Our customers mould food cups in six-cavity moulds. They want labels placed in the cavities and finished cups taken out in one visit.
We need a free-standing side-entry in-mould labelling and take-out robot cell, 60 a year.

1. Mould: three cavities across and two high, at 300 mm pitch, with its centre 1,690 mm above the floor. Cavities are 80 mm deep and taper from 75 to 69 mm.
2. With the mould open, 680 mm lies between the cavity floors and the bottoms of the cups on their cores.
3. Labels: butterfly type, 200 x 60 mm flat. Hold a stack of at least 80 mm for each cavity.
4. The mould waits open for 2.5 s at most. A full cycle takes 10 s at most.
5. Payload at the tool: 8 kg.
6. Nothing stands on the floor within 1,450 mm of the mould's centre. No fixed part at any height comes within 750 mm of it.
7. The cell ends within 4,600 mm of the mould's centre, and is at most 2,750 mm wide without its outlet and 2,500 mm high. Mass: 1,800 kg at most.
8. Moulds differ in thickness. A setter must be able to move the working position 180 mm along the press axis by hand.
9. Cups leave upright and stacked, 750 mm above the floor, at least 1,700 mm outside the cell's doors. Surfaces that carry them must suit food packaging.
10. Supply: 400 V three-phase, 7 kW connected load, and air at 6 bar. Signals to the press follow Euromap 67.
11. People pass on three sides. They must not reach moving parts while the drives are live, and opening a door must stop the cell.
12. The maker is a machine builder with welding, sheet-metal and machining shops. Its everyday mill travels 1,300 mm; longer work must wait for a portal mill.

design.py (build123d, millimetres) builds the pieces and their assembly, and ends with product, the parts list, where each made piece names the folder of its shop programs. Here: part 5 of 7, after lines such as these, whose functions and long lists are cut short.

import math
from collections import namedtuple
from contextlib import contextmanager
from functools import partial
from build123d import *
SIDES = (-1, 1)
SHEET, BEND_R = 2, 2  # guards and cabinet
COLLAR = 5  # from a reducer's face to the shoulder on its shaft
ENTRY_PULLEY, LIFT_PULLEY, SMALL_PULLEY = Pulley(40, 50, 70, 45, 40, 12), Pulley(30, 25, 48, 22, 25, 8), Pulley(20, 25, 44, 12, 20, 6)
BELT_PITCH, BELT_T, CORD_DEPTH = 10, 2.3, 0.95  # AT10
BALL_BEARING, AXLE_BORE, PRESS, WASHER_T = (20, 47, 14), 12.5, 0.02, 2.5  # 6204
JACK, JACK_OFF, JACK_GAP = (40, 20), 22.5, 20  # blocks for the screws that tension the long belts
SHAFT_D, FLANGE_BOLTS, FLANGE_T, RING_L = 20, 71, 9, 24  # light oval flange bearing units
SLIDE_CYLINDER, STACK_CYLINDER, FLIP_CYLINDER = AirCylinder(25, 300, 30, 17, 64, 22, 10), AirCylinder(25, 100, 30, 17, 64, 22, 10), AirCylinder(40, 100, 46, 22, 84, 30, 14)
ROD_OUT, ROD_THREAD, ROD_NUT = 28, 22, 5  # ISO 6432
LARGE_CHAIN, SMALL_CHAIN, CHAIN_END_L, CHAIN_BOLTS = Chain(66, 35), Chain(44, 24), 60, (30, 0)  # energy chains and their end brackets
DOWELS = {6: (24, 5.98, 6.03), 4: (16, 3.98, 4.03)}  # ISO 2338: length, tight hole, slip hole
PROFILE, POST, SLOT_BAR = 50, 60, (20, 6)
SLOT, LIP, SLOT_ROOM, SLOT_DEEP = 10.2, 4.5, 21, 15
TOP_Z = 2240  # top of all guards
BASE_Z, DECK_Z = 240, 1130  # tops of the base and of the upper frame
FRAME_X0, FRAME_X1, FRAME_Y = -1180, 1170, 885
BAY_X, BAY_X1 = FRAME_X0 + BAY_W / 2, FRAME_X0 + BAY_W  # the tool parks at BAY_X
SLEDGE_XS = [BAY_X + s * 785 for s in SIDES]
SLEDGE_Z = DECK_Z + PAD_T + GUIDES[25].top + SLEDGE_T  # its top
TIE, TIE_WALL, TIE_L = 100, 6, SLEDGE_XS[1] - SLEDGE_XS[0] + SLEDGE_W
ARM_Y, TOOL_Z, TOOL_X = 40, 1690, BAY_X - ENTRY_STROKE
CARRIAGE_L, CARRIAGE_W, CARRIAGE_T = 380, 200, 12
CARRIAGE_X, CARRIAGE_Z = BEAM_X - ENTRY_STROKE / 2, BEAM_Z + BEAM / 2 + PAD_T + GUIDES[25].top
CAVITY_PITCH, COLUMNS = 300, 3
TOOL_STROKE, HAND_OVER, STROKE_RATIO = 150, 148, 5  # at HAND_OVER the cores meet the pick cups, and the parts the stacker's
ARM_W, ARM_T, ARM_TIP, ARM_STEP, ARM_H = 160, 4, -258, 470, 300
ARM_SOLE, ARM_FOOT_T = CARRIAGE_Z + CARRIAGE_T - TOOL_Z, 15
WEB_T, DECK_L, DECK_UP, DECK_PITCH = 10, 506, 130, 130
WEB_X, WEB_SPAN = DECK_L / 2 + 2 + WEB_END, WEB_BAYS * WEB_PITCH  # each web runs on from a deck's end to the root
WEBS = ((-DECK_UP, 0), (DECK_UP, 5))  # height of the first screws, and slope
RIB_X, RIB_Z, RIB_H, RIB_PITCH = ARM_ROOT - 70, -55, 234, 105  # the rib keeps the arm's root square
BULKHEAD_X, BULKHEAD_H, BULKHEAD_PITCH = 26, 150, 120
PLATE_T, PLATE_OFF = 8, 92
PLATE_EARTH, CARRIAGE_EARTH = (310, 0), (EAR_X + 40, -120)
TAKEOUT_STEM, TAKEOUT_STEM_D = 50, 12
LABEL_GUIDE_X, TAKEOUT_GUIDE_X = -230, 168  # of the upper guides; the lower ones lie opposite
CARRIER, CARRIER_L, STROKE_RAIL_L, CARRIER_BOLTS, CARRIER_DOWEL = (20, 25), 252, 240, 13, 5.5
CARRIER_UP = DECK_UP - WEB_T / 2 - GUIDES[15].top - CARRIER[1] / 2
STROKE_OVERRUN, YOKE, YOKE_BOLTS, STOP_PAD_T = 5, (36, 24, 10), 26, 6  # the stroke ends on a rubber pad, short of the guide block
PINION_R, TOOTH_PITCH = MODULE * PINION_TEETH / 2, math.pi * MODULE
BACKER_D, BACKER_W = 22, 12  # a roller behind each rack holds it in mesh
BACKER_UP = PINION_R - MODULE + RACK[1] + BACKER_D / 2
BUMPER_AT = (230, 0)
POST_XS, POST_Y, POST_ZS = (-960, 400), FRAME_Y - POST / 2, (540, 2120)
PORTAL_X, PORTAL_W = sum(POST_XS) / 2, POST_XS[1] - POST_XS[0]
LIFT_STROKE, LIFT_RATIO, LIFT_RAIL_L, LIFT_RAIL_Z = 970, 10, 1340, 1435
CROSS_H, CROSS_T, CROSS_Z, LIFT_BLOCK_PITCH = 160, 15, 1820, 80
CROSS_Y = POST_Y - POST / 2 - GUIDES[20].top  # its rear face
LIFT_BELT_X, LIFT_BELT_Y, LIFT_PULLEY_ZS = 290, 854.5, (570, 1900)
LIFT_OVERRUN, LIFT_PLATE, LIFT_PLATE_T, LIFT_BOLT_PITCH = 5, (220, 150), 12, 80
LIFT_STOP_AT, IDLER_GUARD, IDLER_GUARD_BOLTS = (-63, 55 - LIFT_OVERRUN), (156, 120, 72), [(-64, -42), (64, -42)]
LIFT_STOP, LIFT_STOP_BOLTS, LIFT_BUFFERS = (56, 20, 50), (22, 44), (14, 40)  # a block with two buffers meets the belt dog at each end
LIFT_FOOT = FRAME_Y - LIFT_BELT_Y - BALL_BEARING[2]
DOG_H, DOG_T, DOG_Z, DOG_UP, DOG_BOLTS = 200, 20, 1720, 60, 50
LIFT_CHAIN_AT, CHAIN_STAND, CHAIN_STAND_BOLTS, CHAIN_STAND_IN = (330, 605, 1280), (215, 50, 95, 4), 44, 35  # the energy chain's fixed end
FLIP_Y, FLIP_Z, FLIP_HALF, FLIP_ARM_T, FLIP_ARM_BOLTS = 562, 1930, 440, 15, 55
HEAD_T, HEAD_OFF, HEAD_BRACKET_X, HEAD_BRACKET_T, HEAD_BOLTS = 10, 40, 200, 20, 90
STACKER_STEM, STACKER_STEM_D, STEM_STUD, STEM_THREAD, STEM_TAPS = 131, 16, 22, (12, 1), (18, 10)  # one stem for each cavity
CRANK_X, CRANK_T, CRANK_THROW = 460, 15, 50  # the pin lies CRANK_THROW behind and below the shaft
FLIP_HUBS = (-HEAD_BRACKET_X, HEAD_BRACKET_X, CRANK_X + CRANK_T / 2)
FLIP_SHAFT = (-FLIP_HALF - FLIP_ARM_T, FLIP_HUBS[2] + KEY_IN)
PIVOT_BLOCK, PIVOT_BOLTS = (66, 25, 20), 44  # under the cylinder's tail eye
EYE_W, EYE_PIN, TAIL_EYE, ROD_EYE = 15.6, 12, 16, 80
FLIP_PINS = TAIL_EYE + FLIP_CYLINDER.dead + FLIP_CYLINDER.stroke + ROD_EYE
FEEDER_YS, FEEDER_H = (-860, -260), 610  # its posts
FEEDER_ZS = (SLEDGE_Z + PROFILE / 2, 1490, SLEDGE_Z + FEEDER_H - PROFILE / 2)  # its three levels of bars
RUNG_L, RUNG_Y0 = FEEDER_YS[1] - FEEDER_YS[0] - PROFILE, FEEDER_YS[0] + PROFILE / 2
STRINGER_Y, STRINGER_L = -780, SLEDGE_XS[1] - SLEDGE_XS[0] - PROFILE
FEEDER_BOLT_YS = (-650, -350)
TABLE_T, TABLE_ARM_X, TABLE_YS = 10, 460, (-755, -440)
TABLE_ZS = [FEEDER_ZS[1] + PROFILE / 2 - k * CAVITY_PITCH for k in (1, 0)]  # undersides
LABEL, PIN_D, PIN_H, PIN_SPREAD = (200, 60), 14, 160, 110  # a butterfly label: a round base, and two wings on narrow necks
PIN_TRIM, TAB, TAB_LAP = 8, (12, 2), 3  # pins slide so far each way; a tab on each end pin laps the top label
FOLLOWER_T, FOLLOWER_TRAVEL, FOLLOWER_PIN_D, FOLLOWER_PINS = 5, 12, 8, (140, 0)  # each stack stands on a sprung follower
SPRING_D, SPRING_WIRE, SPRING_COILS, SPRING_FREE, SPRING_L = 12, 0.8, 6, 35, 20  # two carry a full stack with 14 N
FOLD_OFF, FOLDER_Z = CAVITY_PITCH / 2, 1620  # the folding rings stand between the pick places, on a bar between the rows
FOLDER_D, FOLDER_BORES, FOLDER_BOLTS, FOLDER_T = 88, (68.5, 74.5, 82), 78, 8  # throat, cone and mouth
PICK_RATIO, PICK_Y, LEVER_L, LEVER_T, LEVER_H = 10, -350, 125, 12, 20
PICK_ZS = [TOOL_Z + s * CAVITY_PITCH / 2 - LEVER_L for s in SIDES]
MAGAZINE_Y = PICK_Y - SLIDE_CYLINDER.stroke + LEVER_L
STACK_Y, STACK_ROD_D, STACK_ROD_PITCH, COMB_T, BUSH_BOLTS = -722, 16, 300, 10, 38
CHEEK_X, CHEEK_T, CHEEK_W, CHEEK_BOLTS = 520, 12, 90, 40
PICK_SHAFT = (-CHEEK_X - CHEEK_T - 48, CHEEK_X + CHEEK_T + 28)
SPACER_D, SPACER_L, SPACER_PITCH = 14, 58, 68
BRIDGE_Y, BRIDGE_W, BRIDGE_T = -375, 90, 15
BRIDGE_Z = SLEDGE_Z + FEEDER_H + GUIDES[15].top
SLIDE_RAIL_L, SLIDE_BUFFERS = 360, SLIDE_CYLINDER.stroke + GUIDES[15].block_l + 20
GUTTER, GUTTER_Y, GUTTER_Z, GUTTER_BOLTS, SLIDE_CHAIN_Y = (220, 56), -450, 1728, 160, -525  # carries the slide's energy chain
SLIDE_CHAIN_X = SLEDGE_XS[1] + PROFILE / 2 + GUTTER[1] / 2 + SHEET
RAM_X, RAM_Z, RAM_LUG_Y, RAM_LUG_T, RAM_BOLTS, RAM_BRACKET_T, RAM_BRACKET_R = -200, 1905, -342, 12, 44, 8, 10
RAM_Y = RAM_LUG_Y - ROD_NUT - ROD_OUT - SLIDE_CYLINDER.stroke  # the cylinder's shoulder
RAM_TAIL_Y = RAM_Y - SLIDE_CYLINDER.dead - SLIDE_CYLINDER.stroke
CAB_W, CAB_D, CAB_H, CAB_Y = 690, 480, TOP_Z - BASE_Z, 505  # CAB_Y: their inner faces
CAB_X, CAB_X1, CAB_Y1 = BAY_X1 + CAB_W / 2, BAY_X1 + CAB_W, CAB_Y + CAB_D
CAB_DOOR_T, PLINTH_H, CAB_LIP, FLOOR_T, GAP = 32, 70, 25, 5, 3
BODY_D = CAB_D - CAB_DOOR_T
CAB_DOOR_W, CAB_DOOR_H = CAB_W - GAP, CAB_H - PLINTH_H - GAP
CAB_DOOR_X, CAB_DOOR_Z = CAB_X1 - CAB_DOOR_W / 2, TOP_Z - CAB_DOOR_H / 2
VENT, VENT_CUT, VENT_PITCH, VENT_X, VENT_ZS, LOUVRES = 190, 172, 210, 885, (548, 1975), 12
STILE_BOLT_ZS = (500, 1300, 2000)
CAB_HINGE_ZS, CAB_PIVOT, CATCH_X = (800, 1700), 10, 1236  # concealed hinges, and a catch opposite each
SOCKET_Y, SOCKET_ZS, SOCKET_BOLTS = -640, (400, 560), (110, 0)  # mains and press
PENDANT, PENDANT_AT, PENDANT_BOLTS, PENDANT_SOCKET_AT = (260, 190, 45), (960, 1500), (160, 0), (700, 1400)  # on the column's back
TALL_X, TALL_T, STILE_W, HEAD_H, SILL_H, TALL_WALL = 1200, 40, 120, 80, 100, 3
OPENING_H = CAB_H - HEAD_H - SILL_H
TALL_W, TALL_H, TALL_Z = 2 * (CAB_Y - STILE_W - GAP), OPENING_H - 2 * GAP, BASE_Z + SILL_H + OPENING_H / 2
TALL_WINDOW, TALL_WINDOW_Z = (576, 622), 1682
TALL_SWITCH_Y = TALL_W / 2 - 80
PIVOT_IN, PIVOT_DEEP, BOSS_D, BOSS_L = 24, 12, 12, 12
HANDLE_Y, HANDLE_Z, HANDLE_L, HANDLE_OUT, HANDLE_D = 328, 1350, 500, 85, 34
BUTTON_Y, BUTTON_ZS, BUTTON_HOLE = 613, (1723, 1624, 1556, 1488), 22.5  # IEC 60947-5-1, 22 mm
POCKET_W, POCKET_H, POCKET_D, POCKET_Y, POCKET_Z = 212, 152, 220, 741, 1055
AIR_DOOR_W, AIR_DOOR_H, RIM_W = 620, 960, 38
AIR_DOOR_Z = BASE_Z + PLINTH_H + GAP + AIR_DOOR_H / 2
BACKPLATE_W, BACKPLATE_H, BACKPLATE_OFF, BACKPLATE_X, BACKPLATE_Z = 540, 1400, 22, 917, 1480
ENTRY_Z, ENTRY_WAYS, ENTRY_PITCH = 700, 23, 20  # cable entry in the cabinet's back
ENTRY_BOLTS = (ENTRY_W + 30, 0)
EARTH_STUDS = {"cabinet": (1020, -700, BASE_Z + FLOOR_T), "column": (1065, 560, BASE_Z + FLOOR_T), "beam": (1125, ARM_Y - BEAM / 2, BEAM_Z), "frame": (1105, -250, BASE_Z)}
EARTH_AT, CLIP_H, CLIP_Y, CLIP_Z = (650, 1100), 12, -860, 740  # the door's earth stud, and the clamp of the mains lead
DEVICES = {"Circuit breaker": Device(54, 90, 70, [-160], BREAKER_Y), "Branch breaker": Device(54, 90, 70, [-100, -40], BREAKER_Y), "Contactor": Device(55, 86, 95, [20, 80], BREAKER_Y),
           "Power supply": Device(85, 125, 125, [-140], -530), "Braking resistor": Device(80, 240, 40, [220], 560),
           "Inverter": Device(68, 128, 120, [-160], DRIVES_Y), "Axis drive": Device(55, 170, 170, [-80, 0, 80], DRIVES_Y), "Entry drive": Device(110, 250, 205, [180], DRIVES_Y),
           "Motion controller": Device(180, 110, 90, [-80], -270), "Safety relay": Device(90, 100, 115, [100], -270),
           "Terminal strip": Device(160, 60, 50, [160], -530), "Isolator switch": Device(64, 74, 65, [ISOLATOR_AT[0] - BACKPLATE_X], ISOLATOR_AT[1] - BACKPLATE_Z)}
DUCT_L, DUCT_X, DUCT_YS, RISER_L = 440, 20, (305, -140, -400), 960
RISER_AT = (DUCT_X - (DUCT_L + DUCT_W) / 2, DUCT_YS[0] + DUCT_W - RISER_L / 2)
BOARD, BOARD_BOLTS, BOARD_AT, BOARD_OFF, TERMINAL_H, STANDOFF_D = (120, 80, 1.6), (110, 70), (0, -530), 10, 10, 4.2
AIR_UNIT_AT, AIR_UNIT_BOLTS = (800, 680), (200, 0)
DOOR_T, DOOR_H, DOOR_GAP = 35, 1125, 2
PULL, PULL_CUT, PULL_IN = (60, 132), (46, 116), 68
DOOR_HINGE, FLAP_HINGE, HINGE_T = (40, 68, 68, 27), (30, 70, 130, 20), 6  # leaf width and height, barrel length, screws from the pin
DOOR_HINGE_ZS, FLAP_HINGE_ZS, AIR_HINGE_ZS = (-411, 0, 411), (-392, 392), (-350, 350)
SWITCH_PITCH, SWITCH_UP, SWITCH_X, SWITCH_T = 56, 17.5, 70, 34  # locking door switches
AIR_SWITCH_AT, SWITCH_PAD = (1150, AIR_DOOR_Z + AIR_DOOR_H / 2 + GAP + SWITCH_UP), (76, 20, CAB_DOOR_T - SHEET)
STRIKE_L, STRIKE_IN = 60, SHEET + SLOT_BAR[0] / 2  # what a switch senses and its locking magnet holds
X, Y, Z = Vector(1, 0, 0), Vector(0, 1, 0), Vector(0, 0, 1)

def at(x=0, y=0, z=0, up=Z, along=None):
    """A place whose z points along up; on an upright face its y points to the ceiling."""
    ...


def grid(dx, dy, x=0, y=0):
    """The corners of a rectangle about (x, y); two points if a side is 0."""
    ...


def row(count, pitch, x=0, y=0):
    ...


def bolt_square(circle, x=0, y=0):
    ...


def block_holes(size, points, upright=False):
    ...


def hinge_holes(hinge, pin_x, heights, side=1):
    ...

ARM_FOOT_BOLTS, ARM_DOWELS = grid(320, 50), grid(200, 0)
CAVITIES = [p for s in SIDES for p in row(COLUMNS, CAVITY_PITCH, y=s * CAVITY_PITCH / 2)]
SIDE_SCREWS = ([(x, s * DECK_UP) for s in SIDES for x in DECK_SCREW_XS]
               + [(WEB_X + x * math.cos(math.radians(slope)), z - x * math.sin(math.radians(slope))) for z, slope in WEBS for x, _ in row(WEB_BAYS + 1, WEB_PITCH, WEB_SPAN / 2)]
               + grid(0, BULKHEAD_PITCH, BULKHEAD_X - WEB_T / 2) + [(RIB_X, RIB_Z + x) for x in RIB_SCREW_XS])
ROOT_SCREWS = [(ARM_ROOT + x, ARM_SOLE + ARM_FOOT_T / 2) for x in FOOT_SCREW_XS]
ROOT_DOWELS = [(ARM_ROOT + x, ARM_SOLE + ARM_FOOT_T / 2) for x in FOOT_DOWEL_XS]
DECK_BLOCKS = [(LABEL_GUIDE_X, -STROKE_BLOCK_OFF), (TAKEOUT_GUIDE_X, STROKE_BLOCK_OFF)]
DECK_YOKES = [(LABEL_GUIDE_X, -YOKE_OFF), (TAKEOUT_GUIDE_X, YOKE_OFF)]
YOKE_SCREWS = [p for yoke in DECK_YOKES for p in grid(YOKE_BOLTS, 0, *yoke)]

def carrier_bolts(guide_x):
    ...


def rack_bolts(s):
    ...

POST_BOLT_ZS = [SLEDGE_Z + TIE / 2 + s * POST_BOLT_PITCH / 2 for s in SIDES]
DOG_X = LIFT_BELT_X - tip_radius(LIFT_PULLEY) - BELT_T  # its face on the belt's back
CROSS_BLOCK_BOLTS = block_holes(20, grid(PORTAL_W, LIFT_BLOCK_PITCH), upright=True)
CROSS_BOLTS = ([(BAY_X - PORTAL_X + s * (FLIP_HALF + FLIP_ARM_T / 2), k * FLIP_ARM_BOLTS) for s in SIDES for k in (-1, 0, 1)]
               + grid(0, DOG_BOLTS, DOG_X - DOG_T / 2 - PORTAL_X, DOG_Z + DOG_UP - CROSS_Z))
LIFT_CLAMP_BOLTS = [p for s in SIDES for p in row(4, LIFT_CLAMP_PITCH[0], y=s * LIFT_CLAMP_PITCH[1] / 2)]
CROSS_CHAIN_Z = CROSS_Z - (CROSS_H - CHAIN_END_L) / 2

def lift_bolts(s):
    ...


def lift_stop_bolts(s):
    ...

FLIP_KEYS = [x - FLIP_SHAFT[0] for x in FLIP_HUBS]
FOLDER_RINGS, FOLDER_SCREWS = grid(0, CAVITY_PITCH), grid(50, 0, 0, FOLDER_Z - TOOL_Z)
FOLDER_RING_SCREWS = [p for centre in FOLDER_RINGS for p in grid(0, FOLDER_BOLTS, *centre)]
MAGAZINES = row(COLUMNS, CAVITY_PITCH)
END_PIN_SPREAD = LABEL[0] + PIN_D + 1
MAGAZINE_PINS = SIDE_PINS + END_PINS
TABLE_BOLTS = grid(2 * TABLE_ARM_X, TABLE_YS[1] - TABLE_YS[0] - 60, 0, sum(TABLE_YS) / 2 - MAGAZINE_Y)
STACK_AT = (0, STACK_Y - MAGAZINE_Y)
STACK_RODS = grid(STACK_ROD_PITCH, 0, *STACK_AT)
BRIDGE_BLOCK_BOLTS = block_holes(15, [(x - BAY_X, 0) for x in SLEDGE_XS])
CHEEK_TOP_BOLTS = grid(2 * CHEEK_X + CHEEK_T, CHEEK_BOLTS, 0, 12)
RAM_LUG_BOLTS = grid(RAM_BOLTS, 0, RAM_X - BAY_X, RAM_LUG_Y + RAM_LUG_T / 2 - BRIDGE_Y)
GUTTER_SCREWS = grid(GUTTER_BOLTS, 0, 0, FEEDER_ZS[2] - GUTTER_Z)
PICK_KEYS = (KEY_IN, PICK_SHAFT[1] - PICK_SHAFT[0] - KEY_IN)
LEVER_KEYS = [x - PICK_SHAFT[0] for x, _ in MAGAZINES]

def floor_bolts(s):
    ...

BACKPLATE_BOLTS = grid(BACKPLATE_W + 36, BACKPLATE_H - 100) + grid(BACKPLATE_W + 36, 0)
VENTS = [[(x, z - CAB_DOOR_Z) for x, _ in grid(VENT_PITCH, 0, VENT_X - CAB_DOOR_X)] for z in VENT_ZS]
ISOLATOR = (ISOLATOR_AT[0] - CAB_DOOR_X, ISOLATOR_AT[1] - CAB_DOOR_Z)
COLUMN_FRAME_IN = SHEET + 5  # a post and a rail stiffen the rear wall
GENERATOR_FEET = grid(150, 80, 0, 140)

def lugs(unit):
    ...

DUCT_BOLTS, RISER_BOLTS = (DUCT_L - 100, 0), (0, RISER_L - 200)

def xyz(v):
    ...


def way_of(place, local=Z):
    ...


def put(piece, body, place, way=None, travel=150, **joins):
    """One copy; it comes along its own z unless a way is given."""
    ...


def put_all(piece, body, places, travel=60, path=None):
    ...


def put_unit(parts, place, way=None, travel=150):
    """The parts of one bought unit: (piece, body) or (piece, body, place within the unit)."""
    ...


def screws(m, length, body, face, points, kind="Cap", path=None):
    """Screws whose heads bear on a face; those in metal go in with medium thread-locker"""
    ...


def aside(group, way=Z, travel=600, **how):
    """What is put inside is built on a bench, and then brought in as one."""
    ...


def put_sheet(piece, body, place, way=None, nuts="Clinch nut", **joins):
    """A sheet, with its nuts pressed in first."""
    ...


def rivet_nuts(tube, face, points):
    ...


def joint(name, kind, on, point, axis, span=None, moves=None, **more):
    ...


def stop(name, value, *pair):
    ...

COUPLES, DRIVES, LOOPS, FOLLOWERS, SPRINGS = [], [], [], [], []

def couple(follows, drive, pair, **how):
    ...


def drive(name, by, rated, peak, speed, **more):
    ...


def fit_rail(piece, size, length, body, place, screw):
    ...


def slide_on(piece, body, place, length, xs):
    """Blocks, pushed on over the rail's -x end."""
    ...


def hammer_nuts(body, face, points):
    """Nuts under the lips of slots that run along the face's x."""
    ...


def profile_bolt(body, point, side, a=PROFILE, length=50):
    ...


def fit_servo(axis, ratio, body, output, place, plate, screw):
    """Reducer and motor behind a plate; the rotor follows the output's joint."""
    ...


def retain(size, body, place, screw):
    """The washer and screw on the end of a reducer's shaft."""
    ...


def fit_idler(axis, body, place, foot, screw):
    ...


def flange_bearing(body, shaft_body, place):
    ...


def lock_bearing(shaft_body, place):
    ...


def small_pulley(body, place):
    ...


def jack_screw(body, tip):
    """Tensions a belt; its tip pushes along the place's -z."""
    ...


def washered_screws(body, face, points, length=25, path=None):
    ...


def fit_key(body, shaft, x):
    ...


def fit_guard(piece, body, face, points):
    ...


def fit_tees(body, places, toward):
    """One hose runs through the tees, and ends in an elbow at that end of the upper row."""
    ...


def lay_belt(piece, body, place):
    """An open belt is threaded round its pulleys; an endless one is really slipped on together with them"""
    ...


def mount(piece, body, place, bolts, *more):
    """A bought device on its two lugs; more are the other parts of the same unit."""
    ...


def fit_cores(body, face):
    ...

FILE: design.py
def build_arm():
    arm, tool = "entry", at(TOOL_X, ARM_Y, TOOL_Z)
    foot, face = at(CARRIAGE_X, ARM_Y, CARRIAGE_Z + CARRIAGE_T), tool * at(BULKHEAD_X, up=-X, along=Z)
    plates = (("tool stroke", -1, LABEL_GUIDE_X), ("takeout stroke", 1, TAKEOUT_GUIDE_X))
    with aside("arm"):
        put("Bulkhead", arm, face)
        motor = fit_servo("Stroke", STROKE_RATIO, arm, "stroke pinion", face, WEB_T, 16)
        pinion = put("Pinion", "stroke pinion", face * Pos(0, 0, COLLAR))
        retain("Small", "stroke pinion", face, 12)
        sides = [tool * at(0, s * ARM_W / 2 + (ARM_T if s < 0 else 0), up=-Y) for s in SIDES]
        put("Arm side", arm, sides[1], Y)
        sole = put("Arm foot", arm, foot, -Y, 200)
        for z, slope in WEBS:
            put("Arm web", arm, tool * Pos(WEB_X, 0, z) * Rot(0, slope, 0) * Pos(WEB_SPAN / 2, 0, -WEB_T / 2), -Y, 200)
        put("Root rib", arm, tool * at(RIB_X + WEB_T / 2, 0, RIB_Z, -X, Z), -Y, 200)
        for name, level in (("upper guides", tool), ("lower guides", tool * at(up=-Z, along=-X))):
            with aside(name, -Y, 400):
                put("Guide deck", arm, level * Pos(0, 0, DECK_UP - WEB_T / 2))
                for point in DECK_BLOCKS:
                    put("Small block", arm, level * at(*point, CARRIER_UP + CARRIER[1] / 2, along=Y), way_of(level, -Z))
                screws(4, 14, arm, level * Pos(0, 0, DECK_UP + WEB_T / 2), block_holes(15, DECK_BLOCKS))
                pads = []
                for (x, y), s in zip(DECK_YOKES, SIDES):
                    seat = level * at(x, y + s * YOKE[2] / 2, DECK_UP - WEB_T / 2, Y * -s)
                    carrier = put("Stop yoke", arm, seat, way_of(level, -Z))
                    pads.append(put("Stop pad", arm, seat * Pos(0, 0, YOKE[2]), way_of(level, -Z), glue=carrier))
                screws(4, 20, arm, level * Pos(0, 0, DECK_UP + WEB_T / 2), YOKE_SCREWS)
        put("Arm side", arm, sides[0])
        bumpers = []
        for s in SIDES:
            outside = tool * at(0, s * ARM_W / 2, up=Y * s)
            screws(5, 16, arm, outside, [(-s * x, z) for x, z in SIDE_SCREWS])
            screws(6, 16, arm, outside, [(-s * x, z) for x, z in ROOT_SCREWS])
            for x, z in ROOT_DOWELS:
                put("Dowel", arm, outside * Pos(-s * x, z, -DOWELS[6][0]), travel=40, press=sole)
            bumpers.append(put("Bumper", arm, outside * Pos(-s * BUMPER_AT[0], BUMPER_AT[1])))
        roots, racks = [], []
        for (body, s, guide_x), bumper in zip(plates, bumpers):
            outside = tool * at(0, s * (PLATE_OFF + PLATE_T), up=Y * s)
            roots.append([tool * at(k * guide_x, s * PLATE_OFF, k * CARRIER_UP, Z * k, Y * -s) for k in SIDES])
            rack = put("Rack", body, tool * at(0, s * PLATE_OFF, -s * PINION_R, Z * s, Y * -s), [Z * -s * 4, Y * s * 350])
            racks.append(rack)
            for k, root in enumerate(roots[-1]):
                with aside(f"{body} guide {k + 1}", Y * s, 350):
                    carrier = put("Rail carrier", body, root)
                    put("Small dowel", body, root * at(-PLATE_T, CARRIER_DOWEL, up=X), Y * s, 30, press=carrier)
                    fit_rail("Stroke rail", 15, STROKE_RAIL_L, body, root * Pos(CARRIER_L - STROKE_RAIL_L / 2, 0, CARRIER[1] / 2), 20)
            with aside(f"{body} plate", Y * s, 200):
                plate = put("Label plate" if s < 0 else "Takeout plate", body, tool * at(0, s * PLATE_OFF + (PLATE_T if s > 0 else 0), up=-Y))
                if s < 0:
                    fit_cores(body, outside)
                else:  # each stem is drawn tight by the stud of its fitting
                    put_all("Takeout stem", body, [outside * Pos(*p) for p in CAVITIES])
                    put_all("Clear cup", body, [outside * Pos(*p, TAKEOUT_STEM) for p in CAVITIES])
                    fit_tees(body, [outside * at(*p, -PLATE_T, -Z) for p in CAVITIES], X)
                put("Earth screw", body, tool * at(PLATE_EARTH[0], s * PLATE_OFF, PLATE_EARTH[1], Y * -s, Z * s), travel=30)
            screws(5, 16, body, outside, [(-s * x, z) for x, z in carrier_bolts(guide_x)])
            screws(4, 16, body, outside, rack_bolts(-s))
            joint(body, "slide", arm, tool.position, Y * s, (0, TOOL_STROKE + STROKE_OVERRUN))
            stop(body, 0, plate, bumper)
            if s < 0:
                couple("stroke pinion", body, (pinion, rack), ratio=math.degrees(1 / PINION_R))
            else:
                couple(body, "stroke pinion", (rack, pinion), ratio=math.radians(PINION_R))
        for (body, s, _), pair, rack, pad_ in zip(plates, roots, racks, pads):
            for root in pair[::-1]:
                end = put("Stroke stop", body, root * at(CARRIER_L, up=X))
                screws(5, 12, body, root * at(CARRIER_L + ARM_T, up=X), grid(0, CARRIER_BOLTS))
            stop(body, TOOL_STROKE + STROKE_OVERRUN, end, pad_)
            roller, seat = f"{body} roller", face * Pos(-s * BACKER_UP, 0, WEB_T)
            _, wheel = put_unit([("Backer stud", arm), ("Backer ring", roller, Pos(0, 0, BULKHEAD_X - WEB_T - BACKER_W / 2))], seat, travel=320)
            put("Lock nut", arm, seat * at(z=-WEB_T, up=-Z), travel=20)
            joint(roller, "hinge", arm, tool.position - Z * s * BACKER_UP, X)
            couple(roller, body, (wheel, rack), friction=True)
    screws(8, 25, arm, foot * Pos(0, 0, ARM_FOOT_T), ARM_FOOT_BOLTS)
    joint("stroke pinion", "hinge", arm, tool.position, X)
    drive("tool stroke", motor, 250, 750, 1500)  # 1.27 N m x 5 x 0.95 on a pitch radius of 24, shared by both plates

def build_stacker():
    body, lift, flip = "frame shift", "stacker lift", "stacker flip"
    for x in POST_XS:
        put("Portal post", body, at(x, POST_Y, POST_ZS[0], -Y, Z), Z, 1200)
        screws(8, 140, body, at(x, FRAME_Y + TIE, 0, Y), [(0, z) for z in POST_BOLT_ZS])
        seat = at(x, POST_Y - POST / 2, LIFT_RAIL_Z, -Y, -Z)
        put("Lift slot bar", body, seat * Pos(0, 0, -LIP - 6), Z, 1500)
        fit_rail("Lift rail", 20, LIFT_RAIL_L, body, seat, 20)
        slide_on("Medium block", lift, seat, LIFT_RAIL_L, [p[0] for p in grid(LIFT_BLOCK_PITCH, 0, LIFT_RAIL_Z - CROSS_Z)])
    put("Portal bar", body, at(POST_XS[0] - POST / 2, POST_Y, POST_ZS[1] + POST / 2))
    for x in POST_XS:
        profile_bolt(body, (x, POST_Y, POST_ZS[1] + POST / 2), Z, POST, 60)

    low, high = [at(LIFT_BELT_X, FRAME_Y + LIFT_PLATE_T, z, -Y) for z in LIFT_PULLEY_ZS]
    jack, span, buffers = at(POST_XS[1], FRAME_Y + LIFT_PLATE_T + JACK_OFF, SLEDGE_Z, -Z, -X), (-LIFT_STROKE - LIFT_OVERRUN, LIFT_OVERRUN), []
    for place, z, s in zip((low, high), LIFT_PULLEY_ZS, (1, -1)):
        slot, bolts = at(POST_XS[1], FRAME_Y, z, Y, Z), [(along, 0) for _, along in lift_bolts(s)]
        hammer_nuts(body, slot, bolts)
        if place is low:
            with aside("lift tensioner", Y, 200):
                plate = put("Lift idler plate", body, place)
                put("Jack block", body, jack * Pos(0, 0, JACK_GAP), Y, weld=plate)
        else:
            put("Lift motor plate", body, place, Y)
        screws(6, 25, body, slot * Pos(0, 0, LIFT_PLATE_T), bolts)
        seat = place * at(LIFT_STOP_AT[0], s * LIFT_STOP_AT[1], LIFT_PLATE_T, along=Y * -s)
        put("Buffer block", body, seat)
        screws(8, 30, body, place * at(up=-Z), lift_stop_bolts(-s))
        buffers.append(put_all("Buffer", body, [seat * at(z=h, up=-X) for h in LIFT_BUFFERS]))
    idler = fit_idler("Lift", body, low * Pos(0, 0, LIFT_PLATE_T), LIFT_FOOT, 60)
    face = high * Rot(0, 0, 180)
    motor = fit_servo("Lift", LIFT_RATIO, body, "lift pulley", face, LIFT_PLATE_T, 20)
    pulley = put("Lift pulley", "lift pulley", face * Pos(0, 0, COLLAR))
    retain("Lift", "lift pulley", face, 16)
    belt = lay_belt("Lift belt", body, at(LIFT_BELT_X, LIFT_BELT_Y, LIFT_PULLEY_ZS[0], -Y, Z))
    jack_screw(body, jack)
    fit_guard("Idler guard", body, low * Pos(0, 0, LIFT_PLATE_T), IDLER_GUARD_BOLTS)

    shaft, beam = at(BAY_X, FLIP_Y, FLIP_Z, X), at(PORTAL_X, CROSS_Y, CROSS_Z, -Y)
    bearings = [at(BAY_X + s * FLIP_HALF, FLIP_Y, FLIP_Z, X * -s) for s in SIDES]
    with aside("stacker carriage", -Y, 200):
        axle = at(BAY_X + FLIP_SHAFT[0], FLIP_Y, FLIP_Z)
        put("Flip shaft", flip, axle)
        for s, x in zip(SIDES, FLIP_KEYS):
            fit_key(flip, axle, x)
            put("Head bracket", flip, shaft * Pos(0, 0, s * HEAD_BRACKET_X - HEAD_BRACKET_T / 2), X * s, 350)
        screws(6, 25, flip, at(BAY_X, FLIP_Y + 20, FLIP_Z, Y), grid(2 * HEAD_BRACKET_X, 0))
        head = at(BAY_X, FLIP_Y - HEAD_OFF - HEAD_T, FLIP_Z, -Y)
        put("Stacker head", flip, head * Pos(0, 0, -HEAD_T))
        washered_screws(flip, head, grid(2 * HEAD_BRACKET_X, HEAD_BOLTS))
        for piece, z, up in (("Plain washer", 0, Z), ("Stacker stem", WASHER_T, Z), ("Plain washer", -HEAD_T, -Z), ("Stem nut", -HEAD_T - WASHER_T, -Z),
                             ("White cup", WASHER_T + STACKER_STEM, Z)):
            put_all(piece, flip, [head * at(*p, z, up) for p in CAVITIES])
        fit_tees(flip, [head * at(*p, WASHER_T - STEM_STUD, -Z) for p in CAVITIES], X)
        for s, hand, place in zip(SIDES, ("Left", "Right"), bearings):
            with aside(f"{hand.lower()} flip arm", X * s, 150):
                put(f"{hand} flip arm", lift, shaft * Pos(0, 0, s * (FLIP_HALF + FLIP_ARM_T / 2) - FLIP_ARM_T / 2))
                flange_bearing(lift, flip, place)
            lock_bearing(flip, place)
        put("Cross beam", lift, beam, Y)
        screws(6, 30, lift, at(PORTAL_X, CROSS_Y, CROSS_Z, Y), [(-x, z) for x, z in CROSS_BOLTS[:-2]])
        dog = put("Belt dog", lift, at(DOG_X - DOG_T, CROSS_Y, DOG_Z, X), Y)
        screws(6, 30, lift, beam * Pos(0, 0, CROSS_T), CROSS_BOLTS[-2:])
        fit_key(flip, axle, FLIP_KEYS[2])
        put("Flip crank", flip, shaft * Pos(0, 0, CRANK_X))
        screws(6, 25, flip, at(BAY_X + FLIP_HUBS[2], FLIP_Y - 20, FLIP_Z, -Y), [(0, 0)])
        crank_pin, tail_pin = [shaft * Pos(CRANK_THROW, -CRANK_THROW - down, CRANK_X + CRANK_T) for down in (0, FLIP_PINS)]
        ram = at(*(crank_pin.position + Vector(8, 0, -ROD_EYE)))
        put("Pivot block", lift, tail_pin * Pos(0, 0, -PIVOT_BLOCK[2]))
        screws(6, 30, lift, tail_pin, grid(PIVOT_BOLTS, 0))
        cylinder = put_unit([("Flip cylinder", "flip cylinder"), ("Flip piston rod", "flip rod")], ram, X)
        put("Eye pin", lift, tail_pin)
        put("Eye pin", flip, crank_pin)
    screws(5, 20, lift, beam * Pos(0, 0, CROSS_T), CROSS_BLOCK_BOLTS)
    clamp = put("Lift belt clamp", lift, at(DOG_X + BELT_T, LIFT_BELT_Y, DOG_Z, -X, Z), -Z, 200)
    screws(5, 30, lift, at(DOG_X - DOG_T, LIFT_BELT_Y, DOG_Z, -X, Z), LIFT_CLAMP_BOLTS)
    stand = at(SLEDGE_XS[1], LIFT_CHAIN_AT[1], SLEDGE_Z)
    put("Chain stand", body, stand)
    screws(6, 16, body, stand * Pos(0, -CHAIN_STAND_IN, CHAIN_STAND[3]), grid(CHAIN_STAND_BOLTS, 0))
    mount("Lift chain", body, at(*LIFT_CHAIN_AT, Y, -Z), CHAIN_BOLTS)
    mount("Small chain end", lift, at(LIFT_CHAIN_AT[0], CROSS_Y - CROSS_T, CROSS_CHAIN_Z, -Y, -Z), CHAIN_BOLTS)

    joint(lift, "slide", body, beam.position, Z, span)
    joint("lift pulley", "hinge", body, high.position, Y)
    couple("lift pulley", lift, (pulley, clamp), ratio=360 / (LIFT_PULLEY.teeth * BELT_PITCH), belt=belt)
    couple("lift idler", "lift pulley", (idler, pulley), belt=belt)
    for end, pair in zip(span, buffers):
        stop(lift, end, dog, pair[0])
    drive(lift, motor, 475, 1400, 1500, brake=True)  # 2.39 N m x 10 x 0.95 on a pitch radius of 47.7
    joint(flip, "hinge", lift, shaft.position, X, (0, 90))
    joint("flip cylinder", "hinge", lift, (ram * Pos(0, 0, ROD_EYE - FLIP_PINS)).position, X)
    joint("flip rod", "slide", "flip cylinder", ram.position, Z, (0, FLIP_CYLINDER.stroke))
    LOOPS.append({"between": ["flip rod", flip], "at": xyz((ram * Pos(0, 0, ROD_EYE)).position), "axis": xyz(X)})
    drive(flip, cylinder, 30, 37, 180)  # 660 to 750 N at 6 bar on a lever of 50 at the least


def build_feeder_frame(body):
    top = SLEDGE_Z + FEEDER_H
    put("Feeder strut", body, at(BAY_X, STRINGER_Y, FEEDER_ZS[0] + PROFILE / 2, -Y, Z))
    for z, s in zip(FEEDER_ZS, (-1, 1, 1)):
        put("Feeder stringer", body, at(BAY_X - s * STRINGER_L / 2, STRINGER_Y, z, Z * s, X * s))
        if z != FEEDER_ZS[2]:
            profile_bolt(body, (BAY_X, STRINGER_Y, z), Z * s)
            for x, _ in grid(2 * TABLE_ARM_X, 0, BAY_X):
                put("Table arm", body, at(x, TABLE_YS[0], z, along=Y), Y)
                profile_bolt(body, (x, STRINGER_Y, z), -Y)
    for x, s in zip(SLEDGE_XS, SIDES):
        for z in FEEDER_ZS:
            put("Feeder rung", body, at(x, RUNG_Y0, z, along=Y), X * s)
            profile_bolt(body, (x, STRINGER_Y, z), X * s)
        seat = at(x, BRIDGE_Y - SLIDE_CYLINDER.stroke / 2, top, along=Y)
        put("Slide slot bar", body, seat * Pos(0, 0, -LIP - 6), Y, 500)
        for y, side in zip(FEEDER_YS, (-Y, Y)):
            put("Feeder post", body, at(x, y, SLEDGE_Z, side, Z))
            for z in FEEDER_ZS:
                profile_bolt(body, (x, y, z), side)
        fit_rail("Slide rail", 15, SLIDE_RAIL_L, body, seat, 20)
        block_, = slide_on("Small block", "label slide", seat, SLIDE_RAIL_L, [SLIDE_CYLINDER.stroke / 2])
        buffers = put_all("Buffer", body, [seat * Pos(*p) for p in grid(SLIDE_BUFFERS, 0)])
    for end, buffer_ in zip((-SLIDE_CYLINDER.stroke, 0), buffers):
        stop("label slide", end, block_, buffer_)


def build_folder(body):
    put("Folder bar", body, at(BAY_X - STRINGER_L / 2, FEEDER_YS[1], FOLDER_Z), Y)
    for x, s in zip(SLEDGE_XS, SIDES):
        profile_bolt(body, (x, FEEDER_YS[1], FOLDER_Z), X * s)
    for x, _ in row(COLUMNS, CAVITY_PITCH, BAY_X - FOLD_OFF):
        face = at(x, FEEDER_YS[1] - PROFILE / 2, TOOL_Z, -Y)
        hammer_nuts(body, face, FOLDER_SCREWS)
        put("Folder plate", body, face, travel=60)
        screws(6, 20, body, face * Pos(0, 0, FOLDER_T), FOLDER_SCREWS)
        put_all("Folding ring", body, [face * at(*p, up=-Z) for p in FOLDER_RINGS])  # each is centred on its core before its screws are tightened
        screws(4, 20, body, face * Pos(0, 0, FOLDER_T), FOLDER_RING_SCREWS)


def fit_comb(piece, lift, place):
    with aside(piece.lower(), travel=200):
        plate = put(piece, lift, place)
        heads = screws(8, 12, lift, place * Pos(0, 0, COMB_T), MAGAZINES)
        for (x, _), head in zip(MAGAZINES, heads):
            body, top = f"follower {len(FOLLOWERS) + 1}", place * Pos(x, 0, COMB_T + SPRING_L)
            seats = [top * Pos(*p, -SPRING_L) for p in grid(*FOLLOWER_PINS)]
            for spring, seat in zip(put_all("Follower spring", lift, seats), seats):
                SPRINGS.append({"copy": spring, "from": [lift, xyz(seat.position)], "to": [body, xyz(seat.position + Z * SPRING_L)]})
            follower = put("Follower", body, top)
            pin, _ = put_all("Follower pin", body, [top * at(*p, up=-Z) for p in grid(*FOLLOWER_PINS)])
            joint(body, "slide", lift, top.position, Z, (-FOLLOWER_TRAVEL, 0))
            stop(body, 0, pin, plate)
            stop(body, -FOLLOWER_TRAVEL, follower, head)
            FOLLOWERS.append({"joint": body, "between": [follower], "toward": 1})


def fit_tabs(body, tables):
    magazines = [table * Pos(x, 0, TABLE_T + PIN_H) for table in tables for x, _ in MAGAZINES]
    for k, (magazine, follower) in enumerate(zip(magazines, FOLLOWERS)):
        for s, hand in zip(SIDES, ("left", "right")):
            name, seat = f"{hand} tab {k + 1}", magazine * at(s * END_PIN_SPREAD / 2, along=X * -s)
            tab = put("Retaining tab", name, seat, travel=30)
            screw = put("Retaining screw", body, seat * Pos(0, 0, TAB[1]), travel=30)
            joint(name, "hinge", body, seat.position, Z, holds_by=[screw, tab])
        follower["between"].append(tab)


def build_magazines(body):
    lift, (low, high) = "stack lift", [at(BAY_X, MAGAZINE_Y, z) for z in TABLE_ZS]
    rise = ROD_OUT + ROD_NUT
    for name, table, s in (("lower table", low, -1), ("upper table", high, 1)):
        seat = table * at(z=TABLE_T * (s < 0), up=Z * s, along=Y)
        bolts = [(y, x) for x, y in TABLE_BOLTS]
        hammer_nuts(body, seat, bolts)
        with aside(name, Y, 600):
            put("Label table", body, table)
            put_all("Magazine pin", body, [table * Pos(*p, TABLE_T) for p in MAGAZINE_PINS])
            screws(8, 25, body, table * at(up=-Z), MAGAZINE_PINS)
            if s > 0:
                cylinder = put_unit([("Stack cylinder", body), ("Stack piston rod", lift)], table * Pos(*STACK_AT), -Z)
                put("Cylinder nut", body, table * Pos(*STACK_AT, TABLE_T))
                put("Rod nut", lift, table * Pos(*STACK_AT, ROD_OUT))
                for rod in STACK_RODS:
                    put("Ball bush", body, table * at(*rod, up=-Z))
                    screws(4, 16, body, table * at(*rod, -6, -Z), bolt_square(BUSH_BOLTS))
            else:
                fit_comb("Lower comb", lift, table * Pos(0, 0, rise))
        screws(6, 20, body, seat * Pos(0, 0, TABLE_T), bolts)
    for rod in STACK_RODS:
        put("Stack rod", lift, low * at(*rod, rise + COMB_T, -Y, Z), Z, 400)
    screws(8, 25, lift, low * at(z=rise, up=-Z, along=-X), STACK_RODS)
    fit_comb("Upper comb", lift, high * Pos(0, 0, rise))
    screws(8, 25, lift, high * Pos(0, 0, rise + COMB_T), STACK_RODS)
    put("Rod nut", lift, high * Pos(*STACK_AT, rise + COMB_T))
    fit_tabs(body, (low, high))
    joint(lift, "slide", body, (high * Pos(*STACK_AT)).position, Z, (0, STACK_CYLINDER.stroke))
    drive(lift, cylinder, 245, 295, 100)  # at full pressure; its regulator is set so that the followers stand at half their travel


def build_picker(body):
    slide, top = "label slide", SLEDGE_Z + FEEDER_H
    shafts = dict(zip(("lower pick", "label pick"), [at(BAY_X, PICK_Y, z, X) for z in PICK_ZS]))
    upper, bridge = shafts["label pick"], at(BAY_X, BRIDGE_Y, BRIDGE_Z)
    axles = {name: at(*(shaft.position + X * PICK_SHAFT[0]), Y, X) for name, shaft in shafts.items()}
    with aside("picker", Z, 700):
        for name, shaft in shafts.items():
            put("Pick shaft", name, axles[name])
            for (x, _), seat in zip(MAGAZINES, LEVER_KEYS):
                fit_key(name, axles[name], seat)
                put("Pick lever", name, shaft * Pos(0, 0, x - LEVER_T / 2), travel=900)
            screws(5, 25, name, at(*(shaft.position - Z * 17), -Z), MAGAZINES)
            put_all("Clear cup", name, [at(*(shaft.position + Vector(x, LEVER_H / 2, LEVER_L)), Y) for x, _ in MAGAZINES])
            fit_tees(name, [at(*(shaft.position + Vector(x, -16, LEVER_L)), -Y) for x, _ in MAGAZINES], -X)
        for s, hand in zip(SIDES, ("left", "right")):
            seats = {name: at(*(shaft.position + X * s * CHEEK_X), X * -s, Z) for name, shaft in shafts.items()}
            with aside(f"{hand} cheek", X * s, 150):
                put("Cheek", slide, upper * Pos(0, 0, s * (CHEEK_X + CHEEK_T / 2) - CHEEK_T / 2))
                for name, seat in seats.items():
                    flange_bearing(slide, name, seat)
            for name, seat in seats.items():
                lock_bearing(name, seat)
        hub = BAY_X - CHEEK_X - CHEEK_T - 4
        for name, axle in axles.items():
            fit_key(name, axle, PICK_KEYS[0])
        pulleys = [small_pulley(name, at(hub, PICK_Y, z, -X, Y)) for name, z in zip(shafts, PICK_ZS)]
        belt = lay_belt("Pick belt", slide, at(hub - SMALL_PULLEY.hub_l - 3 - SMALL_PULLEY.belt / 2, PICK_Y, PICK_ZS[0], -X, Z))
        put("Bridge", slide, bridge)
        screws(6, 30, slide, bridge * Pos(0, 0, BRIDGE_T), CHEEK_TOP_BOLTS)
        put("Ram lug", slide, at(RAM_X, RAM_LUG_Y + RAM_LUG_T, BRIDGE_Z + BRIDGE_T, -Y), Z)
        screws(6, 30, slide, bridge * at(up=-Z), [(x, -y) for x, y in RAM_LUG_BOLTS])
    put_all("Small washer", slide, [bridge * Pos(*p, BRIDGE_T) for p in BRIDGE_BLOCK_BOLTS])
    screws(4, 20, slide, bridge * Pos(0, 0, BRIDGE_T + 0.8), BRIDGE_BLOCK_BOLTS)
    outside = CHEEK_X + CHEEK_T
    face = at(BAY_X + outside + SPACER_L + WEB_T, PICK_Y, PICK_ZS[1], -X, Y)
    fit_key("label pick", axles["label pick"], PICK_KEYS[1])
    put("Shaft coupling", "label pick", face * Pos(0, 0, COLLAR), X)
    screws(6, 10, "label pick", face * at(0, -SHAFT_D / 2 - 10, COLLAR + 47, -Y), [(0, 0)], "Set")
    put_all("Motor spacer", slide, [upper * Pos(*p, outside) for p in grid(SPACER_PITCH, SPACER_PITCH)])
    with aside("pick drive", X, 400):
        put("Pick motor plate", slide, face)
        motor = fit_servo("Pick", PICK_RATIO, slide, "label pick", face, WEB_T, 16)
    screws(6, 80, slide, upper * Pos(0, 0, outside + SPACER_L + WEB_T), grid(SPACER_PITCH, SPACER_PITCH))

    gutter = at(SLEDGE_XS[1] + PROFILE / 2, GUTTER_Y, GUTTER_Z)
    hammer_nuts(body, gutter * at(up=X), GUTTER_SCREWS)
    put_sheet("Chain gutter", body, gutter, X)
    screws(6, 12, body, gutter * at(SHEET, up=X), GUTTER_SCREWS)
    mount("Slide chain", body, at(SLIDE_CHAIN_X, SLIDE_CHAIN_Y, GUTTER_Z, along=Y), CHAIN_BOLTS)
    mount("Small chain end", slide, at(SLIDE_CHAIN_X, BRIDGE_Y, BRIDGE_Z + BRIDGE_T, along=Y), CHAIN_BOLTS)

    hammer_nuts(body, at(RAM_X, STRINGER_Y, top), grid(RAM_BOLTS, 0))
    with aside("slide cylinder", -Y, 300):
        cylinder = put_unit([("Slide cylinder", body), ("Slide piston rod", slide, Pos(0, 0, SLIDE_CYLINDER.stroke))], at(RAM_X, RAM_Y, RAM_Z, Y, X))
        put("Rod nut", slide, at(RAM_X, RAM_LUG_Y - ROD_NUT, RAM_Z, Y))
        put("Ram bracket", body, at(RAM_X, RAM_TAIL_Y, top), -Y)
        put("Cylinder nut", body, at(RAM_X, RAM_TAIL_Y - RAM_BRACKET_T, RAM_Z, -Y))
    screws(6, 20, body, at(RAM_X, STRINGER_Y, top + RAM_BRACKET_T), grid(RAM_BOLTS, 0))
    put("Rod nut", slide, at(RAM_X, RAM_LUG_Y + RAM_LUG_T, RAM_Z, Y))

    # No latch holds the slide: the controller lets it go only when the levers are down
    joint(slide, "slide", body, bridge.position, Y, (-SLIDE_CYLINDER.stroke, 0), after={"label pick": -80})
    joint("label pick", "hinge", slide, upper.position, X, (-92, 2))
    joint("lower pick", "hinge", slide, shafts["lower pick"].position, X)
    couple("lower pick", "label pick", pulleys, belt=belt)
    drive(slide, cylinder, 205, 247, 400)
    drive("label pick", motor, 12, 24, 360)  # 1.27 N m x 10 x 0.95; the reducer limits the peak


def build_feeder():
    body = "frame shift"
    with aside("feeder", Z, 1000):
        build_feeder_frame(body)
        build_magazines(body)
        build_folder(body)
        build_picker(body)
    for x in SLEDGE_XS:
        for y in FEEDER_BOLT_YS:
            profile_bolt(body, (x, y, FEEDER_ZS[0]), Z)


def stile_screws(s):
    screws(5, 16, "frame", at(TALL_X - TALL_T / 2, s * (CAB_Y + SHEET), 0, Y * s), [(0, z) for z in STILE_BOLT_ZS])


def build_cabinet():
    corner, hinges = at(BAY_X1, -CAB_Y, BASE_Z), [at(CAB_X1 - CAB_DOOR_W + CAB_PIVOT, CAB_PIVOT - CAB_Y1, z) for z in CAB_HINGE_ZS]
    with aside("cabinet", -Y, 900):
        shell = put_sheet("Cabinet shell", "frame", corner)
        side = put_sheet("Cabinet side", "frame", corner, -X, weld=shell)
        put("Cable clamp", "frame", at(BAY_X1 + SHEET, CLIP_Y, CLIP_Z, X, Z), [X * 100, Y * -300], glue=side)
        floor = put("Cabinet floor", "frame", corner, -Z, weld=[shell, side])
        put("Cabinet roof", "frame", corner * Pos(0, 0, CAB_H - SHEET), weld=[shell, side])
        put("Plinth", "frame", at(CAB_X, -CAB_Y1, BASE_Z + PLINTH_H / 2, -Y), weld=[floor, side])
        put("Earth stud", "frame", at(*EARTH_STUDS["cabinet"]), [Z * 120, Y * -600], weld=floor)
        for hinge in hinges:
            put("Cabinet hinge arm", "frame", hinge, -Y, weld=side)
    washered_screws("frame", corner * Pos(0, 0, FLOOR_T), floor_bolts(-1), 16, [Z * 120, Y * -600])
    stile_screws(-1)
    build_controls()
    catch, _ = put_all("Magnet catch", "frame", [at(CATCH_X, -CAB_Y - BODY_D, z, -Y) for z in CAB_HINGE_ZS])  # every terminal behind the door is finger-safe

    door, face, ajar = "cabinet door", at(CAB_DOOR_X, -CAB_Y1, CAB_DOOR_Z, -Y), 10
    with aside(door, [Z * 25, Y.rotate(Axis.Z, -ajar) * -400], turn={"at": xyz(hinges[0].position), "axis": xyz(-Z), "angle": ajar}):
        leaf = put("Cabinet door", door, face)
        for hinge in hinges:
            put("Cabinet hinge pin", door, hinge, Y, weld=leaf)
        put("Earth stud", door, at(EARTH_AT[0], SHEET - CAB_Y1, EARTH_AT[1], Y), weld=leaf)
        for piece, points in zip(("Filter fan", "Vent"), VENTS):
            for point in points:
                put(piece, door, face * Pos(*point), snap=leaf)
        put_unit([("Isolator plate", door), ("Isolator knob", door), ("Isolator grip", door)], face * Pos(*ISOLATOR))
        put("Isolator clutch", door, face * at(*ISOLATOR, -SHEET, -Z))
    joint(door, "hinge", "frame", hinges[0].position, -Z, (0, 85), holds_by=[catch, leaf], lifts_off=True)
    stop(door, 0, leaf, catch)


def build_column():
    corner, pocket = at(BAY_X1, CAB_Y, BASE_Z), at(CAB_X1 - SHEET, POCKET_Y, POCKET_Z, along=Y)
    with aside("column", Y, 900):
        wall = put_sheet("Column wall", "frame", corner)
        floor = put("Column floor", "frame", corner, -Z, weld=wall)
        put("Earth stud", "frame", at(*EARTH_STUDS["column"]), [Z * 60, Y * -200], weld=floor)
        y = CAB_D - SHEET - DOOR_T / 2
        post = put("Column post", "frame", corner * at(COLUMN_FRAME_IN + DOOR_T / 2, y, FLOOR_T, -Y, Z), travel=500, weld=[wall, floor])
        put("Column rail", "frame", corner * Pos(COLUMN_FRAME_IN, y, CAB_H - SHEET - DOOR_T / 2), weld=[wall, post])
        put("Column rim", "frame", corner * Pos(0, 0, CAB_H - SHEET), weld=wall)
        put("Pocket", "frame", pocket, -X, weld=wall)
        put("Static generator", "frame", pocket, -X, 250)
        screws(5, 12, "frame", pocket * at(0, 0, -SHEET, -Z, -X), GENERATOR_FEET)
        seat = at(AIR_SWITCH_AT[0], CAB_Y1 - CAB_DOOR_T, AIR_SWITCH_AT[1], -Y)
        put("Switch pad", "frame", seat, weld=wall)
        switch = door_switch(seat)
        socket = at(PENDANT_SOCKET_AT[0], CAB_Y1, PENDANT_SOCKET_AT[1], Y)
        put("Pendant socket", "frame", socket)
        put("Cylinder nut", "frame", socket * at(z=-SHEET, up=-Z))
        put("Stop guard", "frame", at(CAB_X1, BUTTON_Y, BUTTON_ZS[0], X))
        for piece, z in zip(("Stop button", "Selector", "Reset button", "Push button"), BUTTON_ZS):
            put(piece, "frame", at(CAB_X1, BUTTON_Y, z, X))
            put("Contact block", "frame", at(CAB_X1 - SHEET, BUTTON_Y, z, -X))
    washered_screws("frame", corner * Pos(0, 0, FLOOR_T), floor_bolts(1), 16, [Z * 300, Y * -420, X * 800])
    mount("Air unit", "frame", at(*AIR_UNIT_AT, BASE_Z + FLOOR_T), AIR_UNIT_BOLTS)

    face = at(CAB_X1 - AIR_DOOR_W / 2, CAB_Y1, AIR_DOOR_Z, Y, X)
    with aside("air door", Y):
        leaf = put_sheet("Air door", "air door", face)
        strike = put("Strike plate", "air door", seat * at(0, -SWITCH_UP - GAP - STRIKE_IN, up=-Z), -Y, weld=leaf)
    put("Flush pull", "air door", face * Pos(AIR_DOOR_W / 2 - PULL_IN, 0), snap=leaf)
    hang("air door", "Flap", FLAP_HINGE, face * Pos(-AIR_DOOR_W / 2 - 1, 0), AIR_HINGE_ZS, 100, [switch, strike])
    stop("air door", 0, strike, switch)
    holder = at(PENDANT_AT[0], CAB_Y1, PENDANT_AT[1], Y)
    mount("Pendant holder", "frame", holder, PENDANT_BOLTS)
    put("Teach pendant", "frame", holder * Pos(0, 0, 10), Z, rests="Pendant holder-1")

def build_tall_door():
    x, door, face = TALL_X - TALL_T / 2, "tall door", at(TALL_X, 0, TALL_Z, X)
    pivot, seat = (TALL_X - PIVOT_DEEP, PIVOT_IN - TALL_W / 2), at(TALL_X - TALL_T, TALL_SWITCH_Y, TOP_Z - HEAD_H + SWITCH_UP, -X)
    with aside("door frame", X):
        sill = put("Tall sill", "frame", at(x, -CAB_Y, BASE_Z + SILL_H / 2, along=Y))
        stiles = [put("Tall stile", "frame", at(x, s * (CAB_Y - STILE_W / 2), BASE_Z + SILL_H, Y * s, Z), weld=sill) for s in SIDES]
        head = put("Tall head", "frame", at(x, -CAB_Y, TOP_Z - HEAD_H / 2, along=Y), weld=stiles)
        for s, rail_, stile in zip(SIDES, (sill, head), stiles):
            put("Weld boss", "frame", at(*pivot, TALL_Z + s * (OPENING_H / 2 + BOSS_L), Z * -s), travel=40, weld=rail_)
            rivet_nuts(stile, at(x, s * CAB_Y, 0, Y * s), [(0, z) for z in STILE_BOLT_ZS])
    stile_screws(1)
    switch = door_switch(seat, head)
    with aside(door, X):
        leaf = put("Tall door", door, face)
        strike = put("Strike plate", door, at(TALL_X - TALL_T, TALL_SWITCH_Y, TALL_Z + TALL_H / 2 - STRIKE_IN, X), -X, weld=leaf)
        put("Tall pane", door, face * at(0, TALL_WINDOW_Z - TALL_Z, -SHEET, -Z), glue=leaf)  # on acrylic foam glazing tape, drawn without thickness
        handle = face * Pos(HANDLE_Y, HANDLE_Z - TALL_Z)
        put_unit([("Handle tube", door), *[("Handle elbow", door, at(0, s * HANDLE_L / 2, along=X * s)) for s in SIDES]], handle)
        screws(8, 20, door, handle * at(z=-SHEET, up=-Z), grid(0, HANDLE_L))
    put("Thrust washer", "frame", at(*pivot, BASE_Z + SILL_H), X)
    for s in SIDES:
        put("Door pivot", "frame", at(*pivot, TALL_Z + s * OPENING_H / 2, Z * -s), travel=30)
    joint(door, "hinge", "frame", (*pivot, TALL_Z), -Z, (0, 125), holds_by=[switch, strike])
    stop(door, 0, strike, switch)


BACKPLATE = at(BACKPLATE_X, -CAB_Y - SHEET - BACKPLATE_OFF, BACKPLATE_Z, -Y)


def build_controls():
    with aside("backplate", -Y, 700):
        plate, board = put_sheet("Backplate", "frame", BACKPLATE), BACKPLATE * Pos(*BOARD_AT, BOARD_OFF)
        for p in grid(*BOARD_BOLTS):
            put("Board standoff", "frame", board * Pos(*p, -BOARD_OFF - SHEET), Y, 60, press=plate)
        for name, unit in DEVICES.items():
            for x in unit.xs:
                mount(name, "frame", BACKPLATE * Pos(x, unit.y), lugs(unit), *["Isolator shaft"] * (name == "Isolator switch"))
        for y in DUCT_YS:
            mount("Wiring duct", "frame", BACKPLATE * Pos(DUCT_X, y), DUCT_BOLTS)
        mount("Riser duct", "frame", BACKPLATE * Pos(*RISER_AT), RISER_BOLTS)
        put("Valve board", "frame", board)
        screws(3, 6, "frame", board * Pos(0, 0, BOARD[2]), grid(*BOARD_BOLTS))
    screws(5, 8, "frame", BACKPLATE * Pos(0, 0, SHEET - BACKPLATE_OFF), BACKPLATE_BOLTS)
    mount("Cable entry", "frame", at(VENT_X, -CAB_Y, ENTRY_Z, Y), ENTRY_BOLTS)
    for piece, z in zip(("Mains inlet", "Press socket"), SOCKET_ZS):
        mount(piece, "frame", at(BAY_X1, SOCKET_Y, z, -X), SOCKET_BOLTS)


def hang(door, kind, hinge, line, heights, opens, catch=None, switch_at=None):
    """Hinges along a line on the outer face; the door lies toward the line's +x. Without a catch, their friction holds it."""
    pairs = {}
    for z in heights:
        name = "Switch" if z == switch_at else kind
        pairs[name] = put_unit([(f"{name} hinge base", "frame"), (f"{name} hinge leaf", door)], line * Pos(0, z), travel=30)
    for body, side in (("frame", -1), (door, 1)):
        screws(5, 12, body, line * Pos(0, 0, HINGE_T), hinge_holes(hinge, 0, heights, side), "Flat")
    joint(door, "hinge", "frame", (line * Pos(0, 0, HINGE_T)).position, way_of(line, -Y), (0, opens), holds_by=catch or pairs[kind])
    return pairs[kind]


def door_switch(place, tube=None):
    if tube:
        rivet_nuts(tube, place, grid(SWITCH_PITCH, 0))
    switch = put("Door switch", "frame", place, travel=30 if tube else 150)
    screws(5, 50, "frame", place * Pos(0, 0, SWITCH_T), grid(SWITCH_PITCH, 0))
    return switch
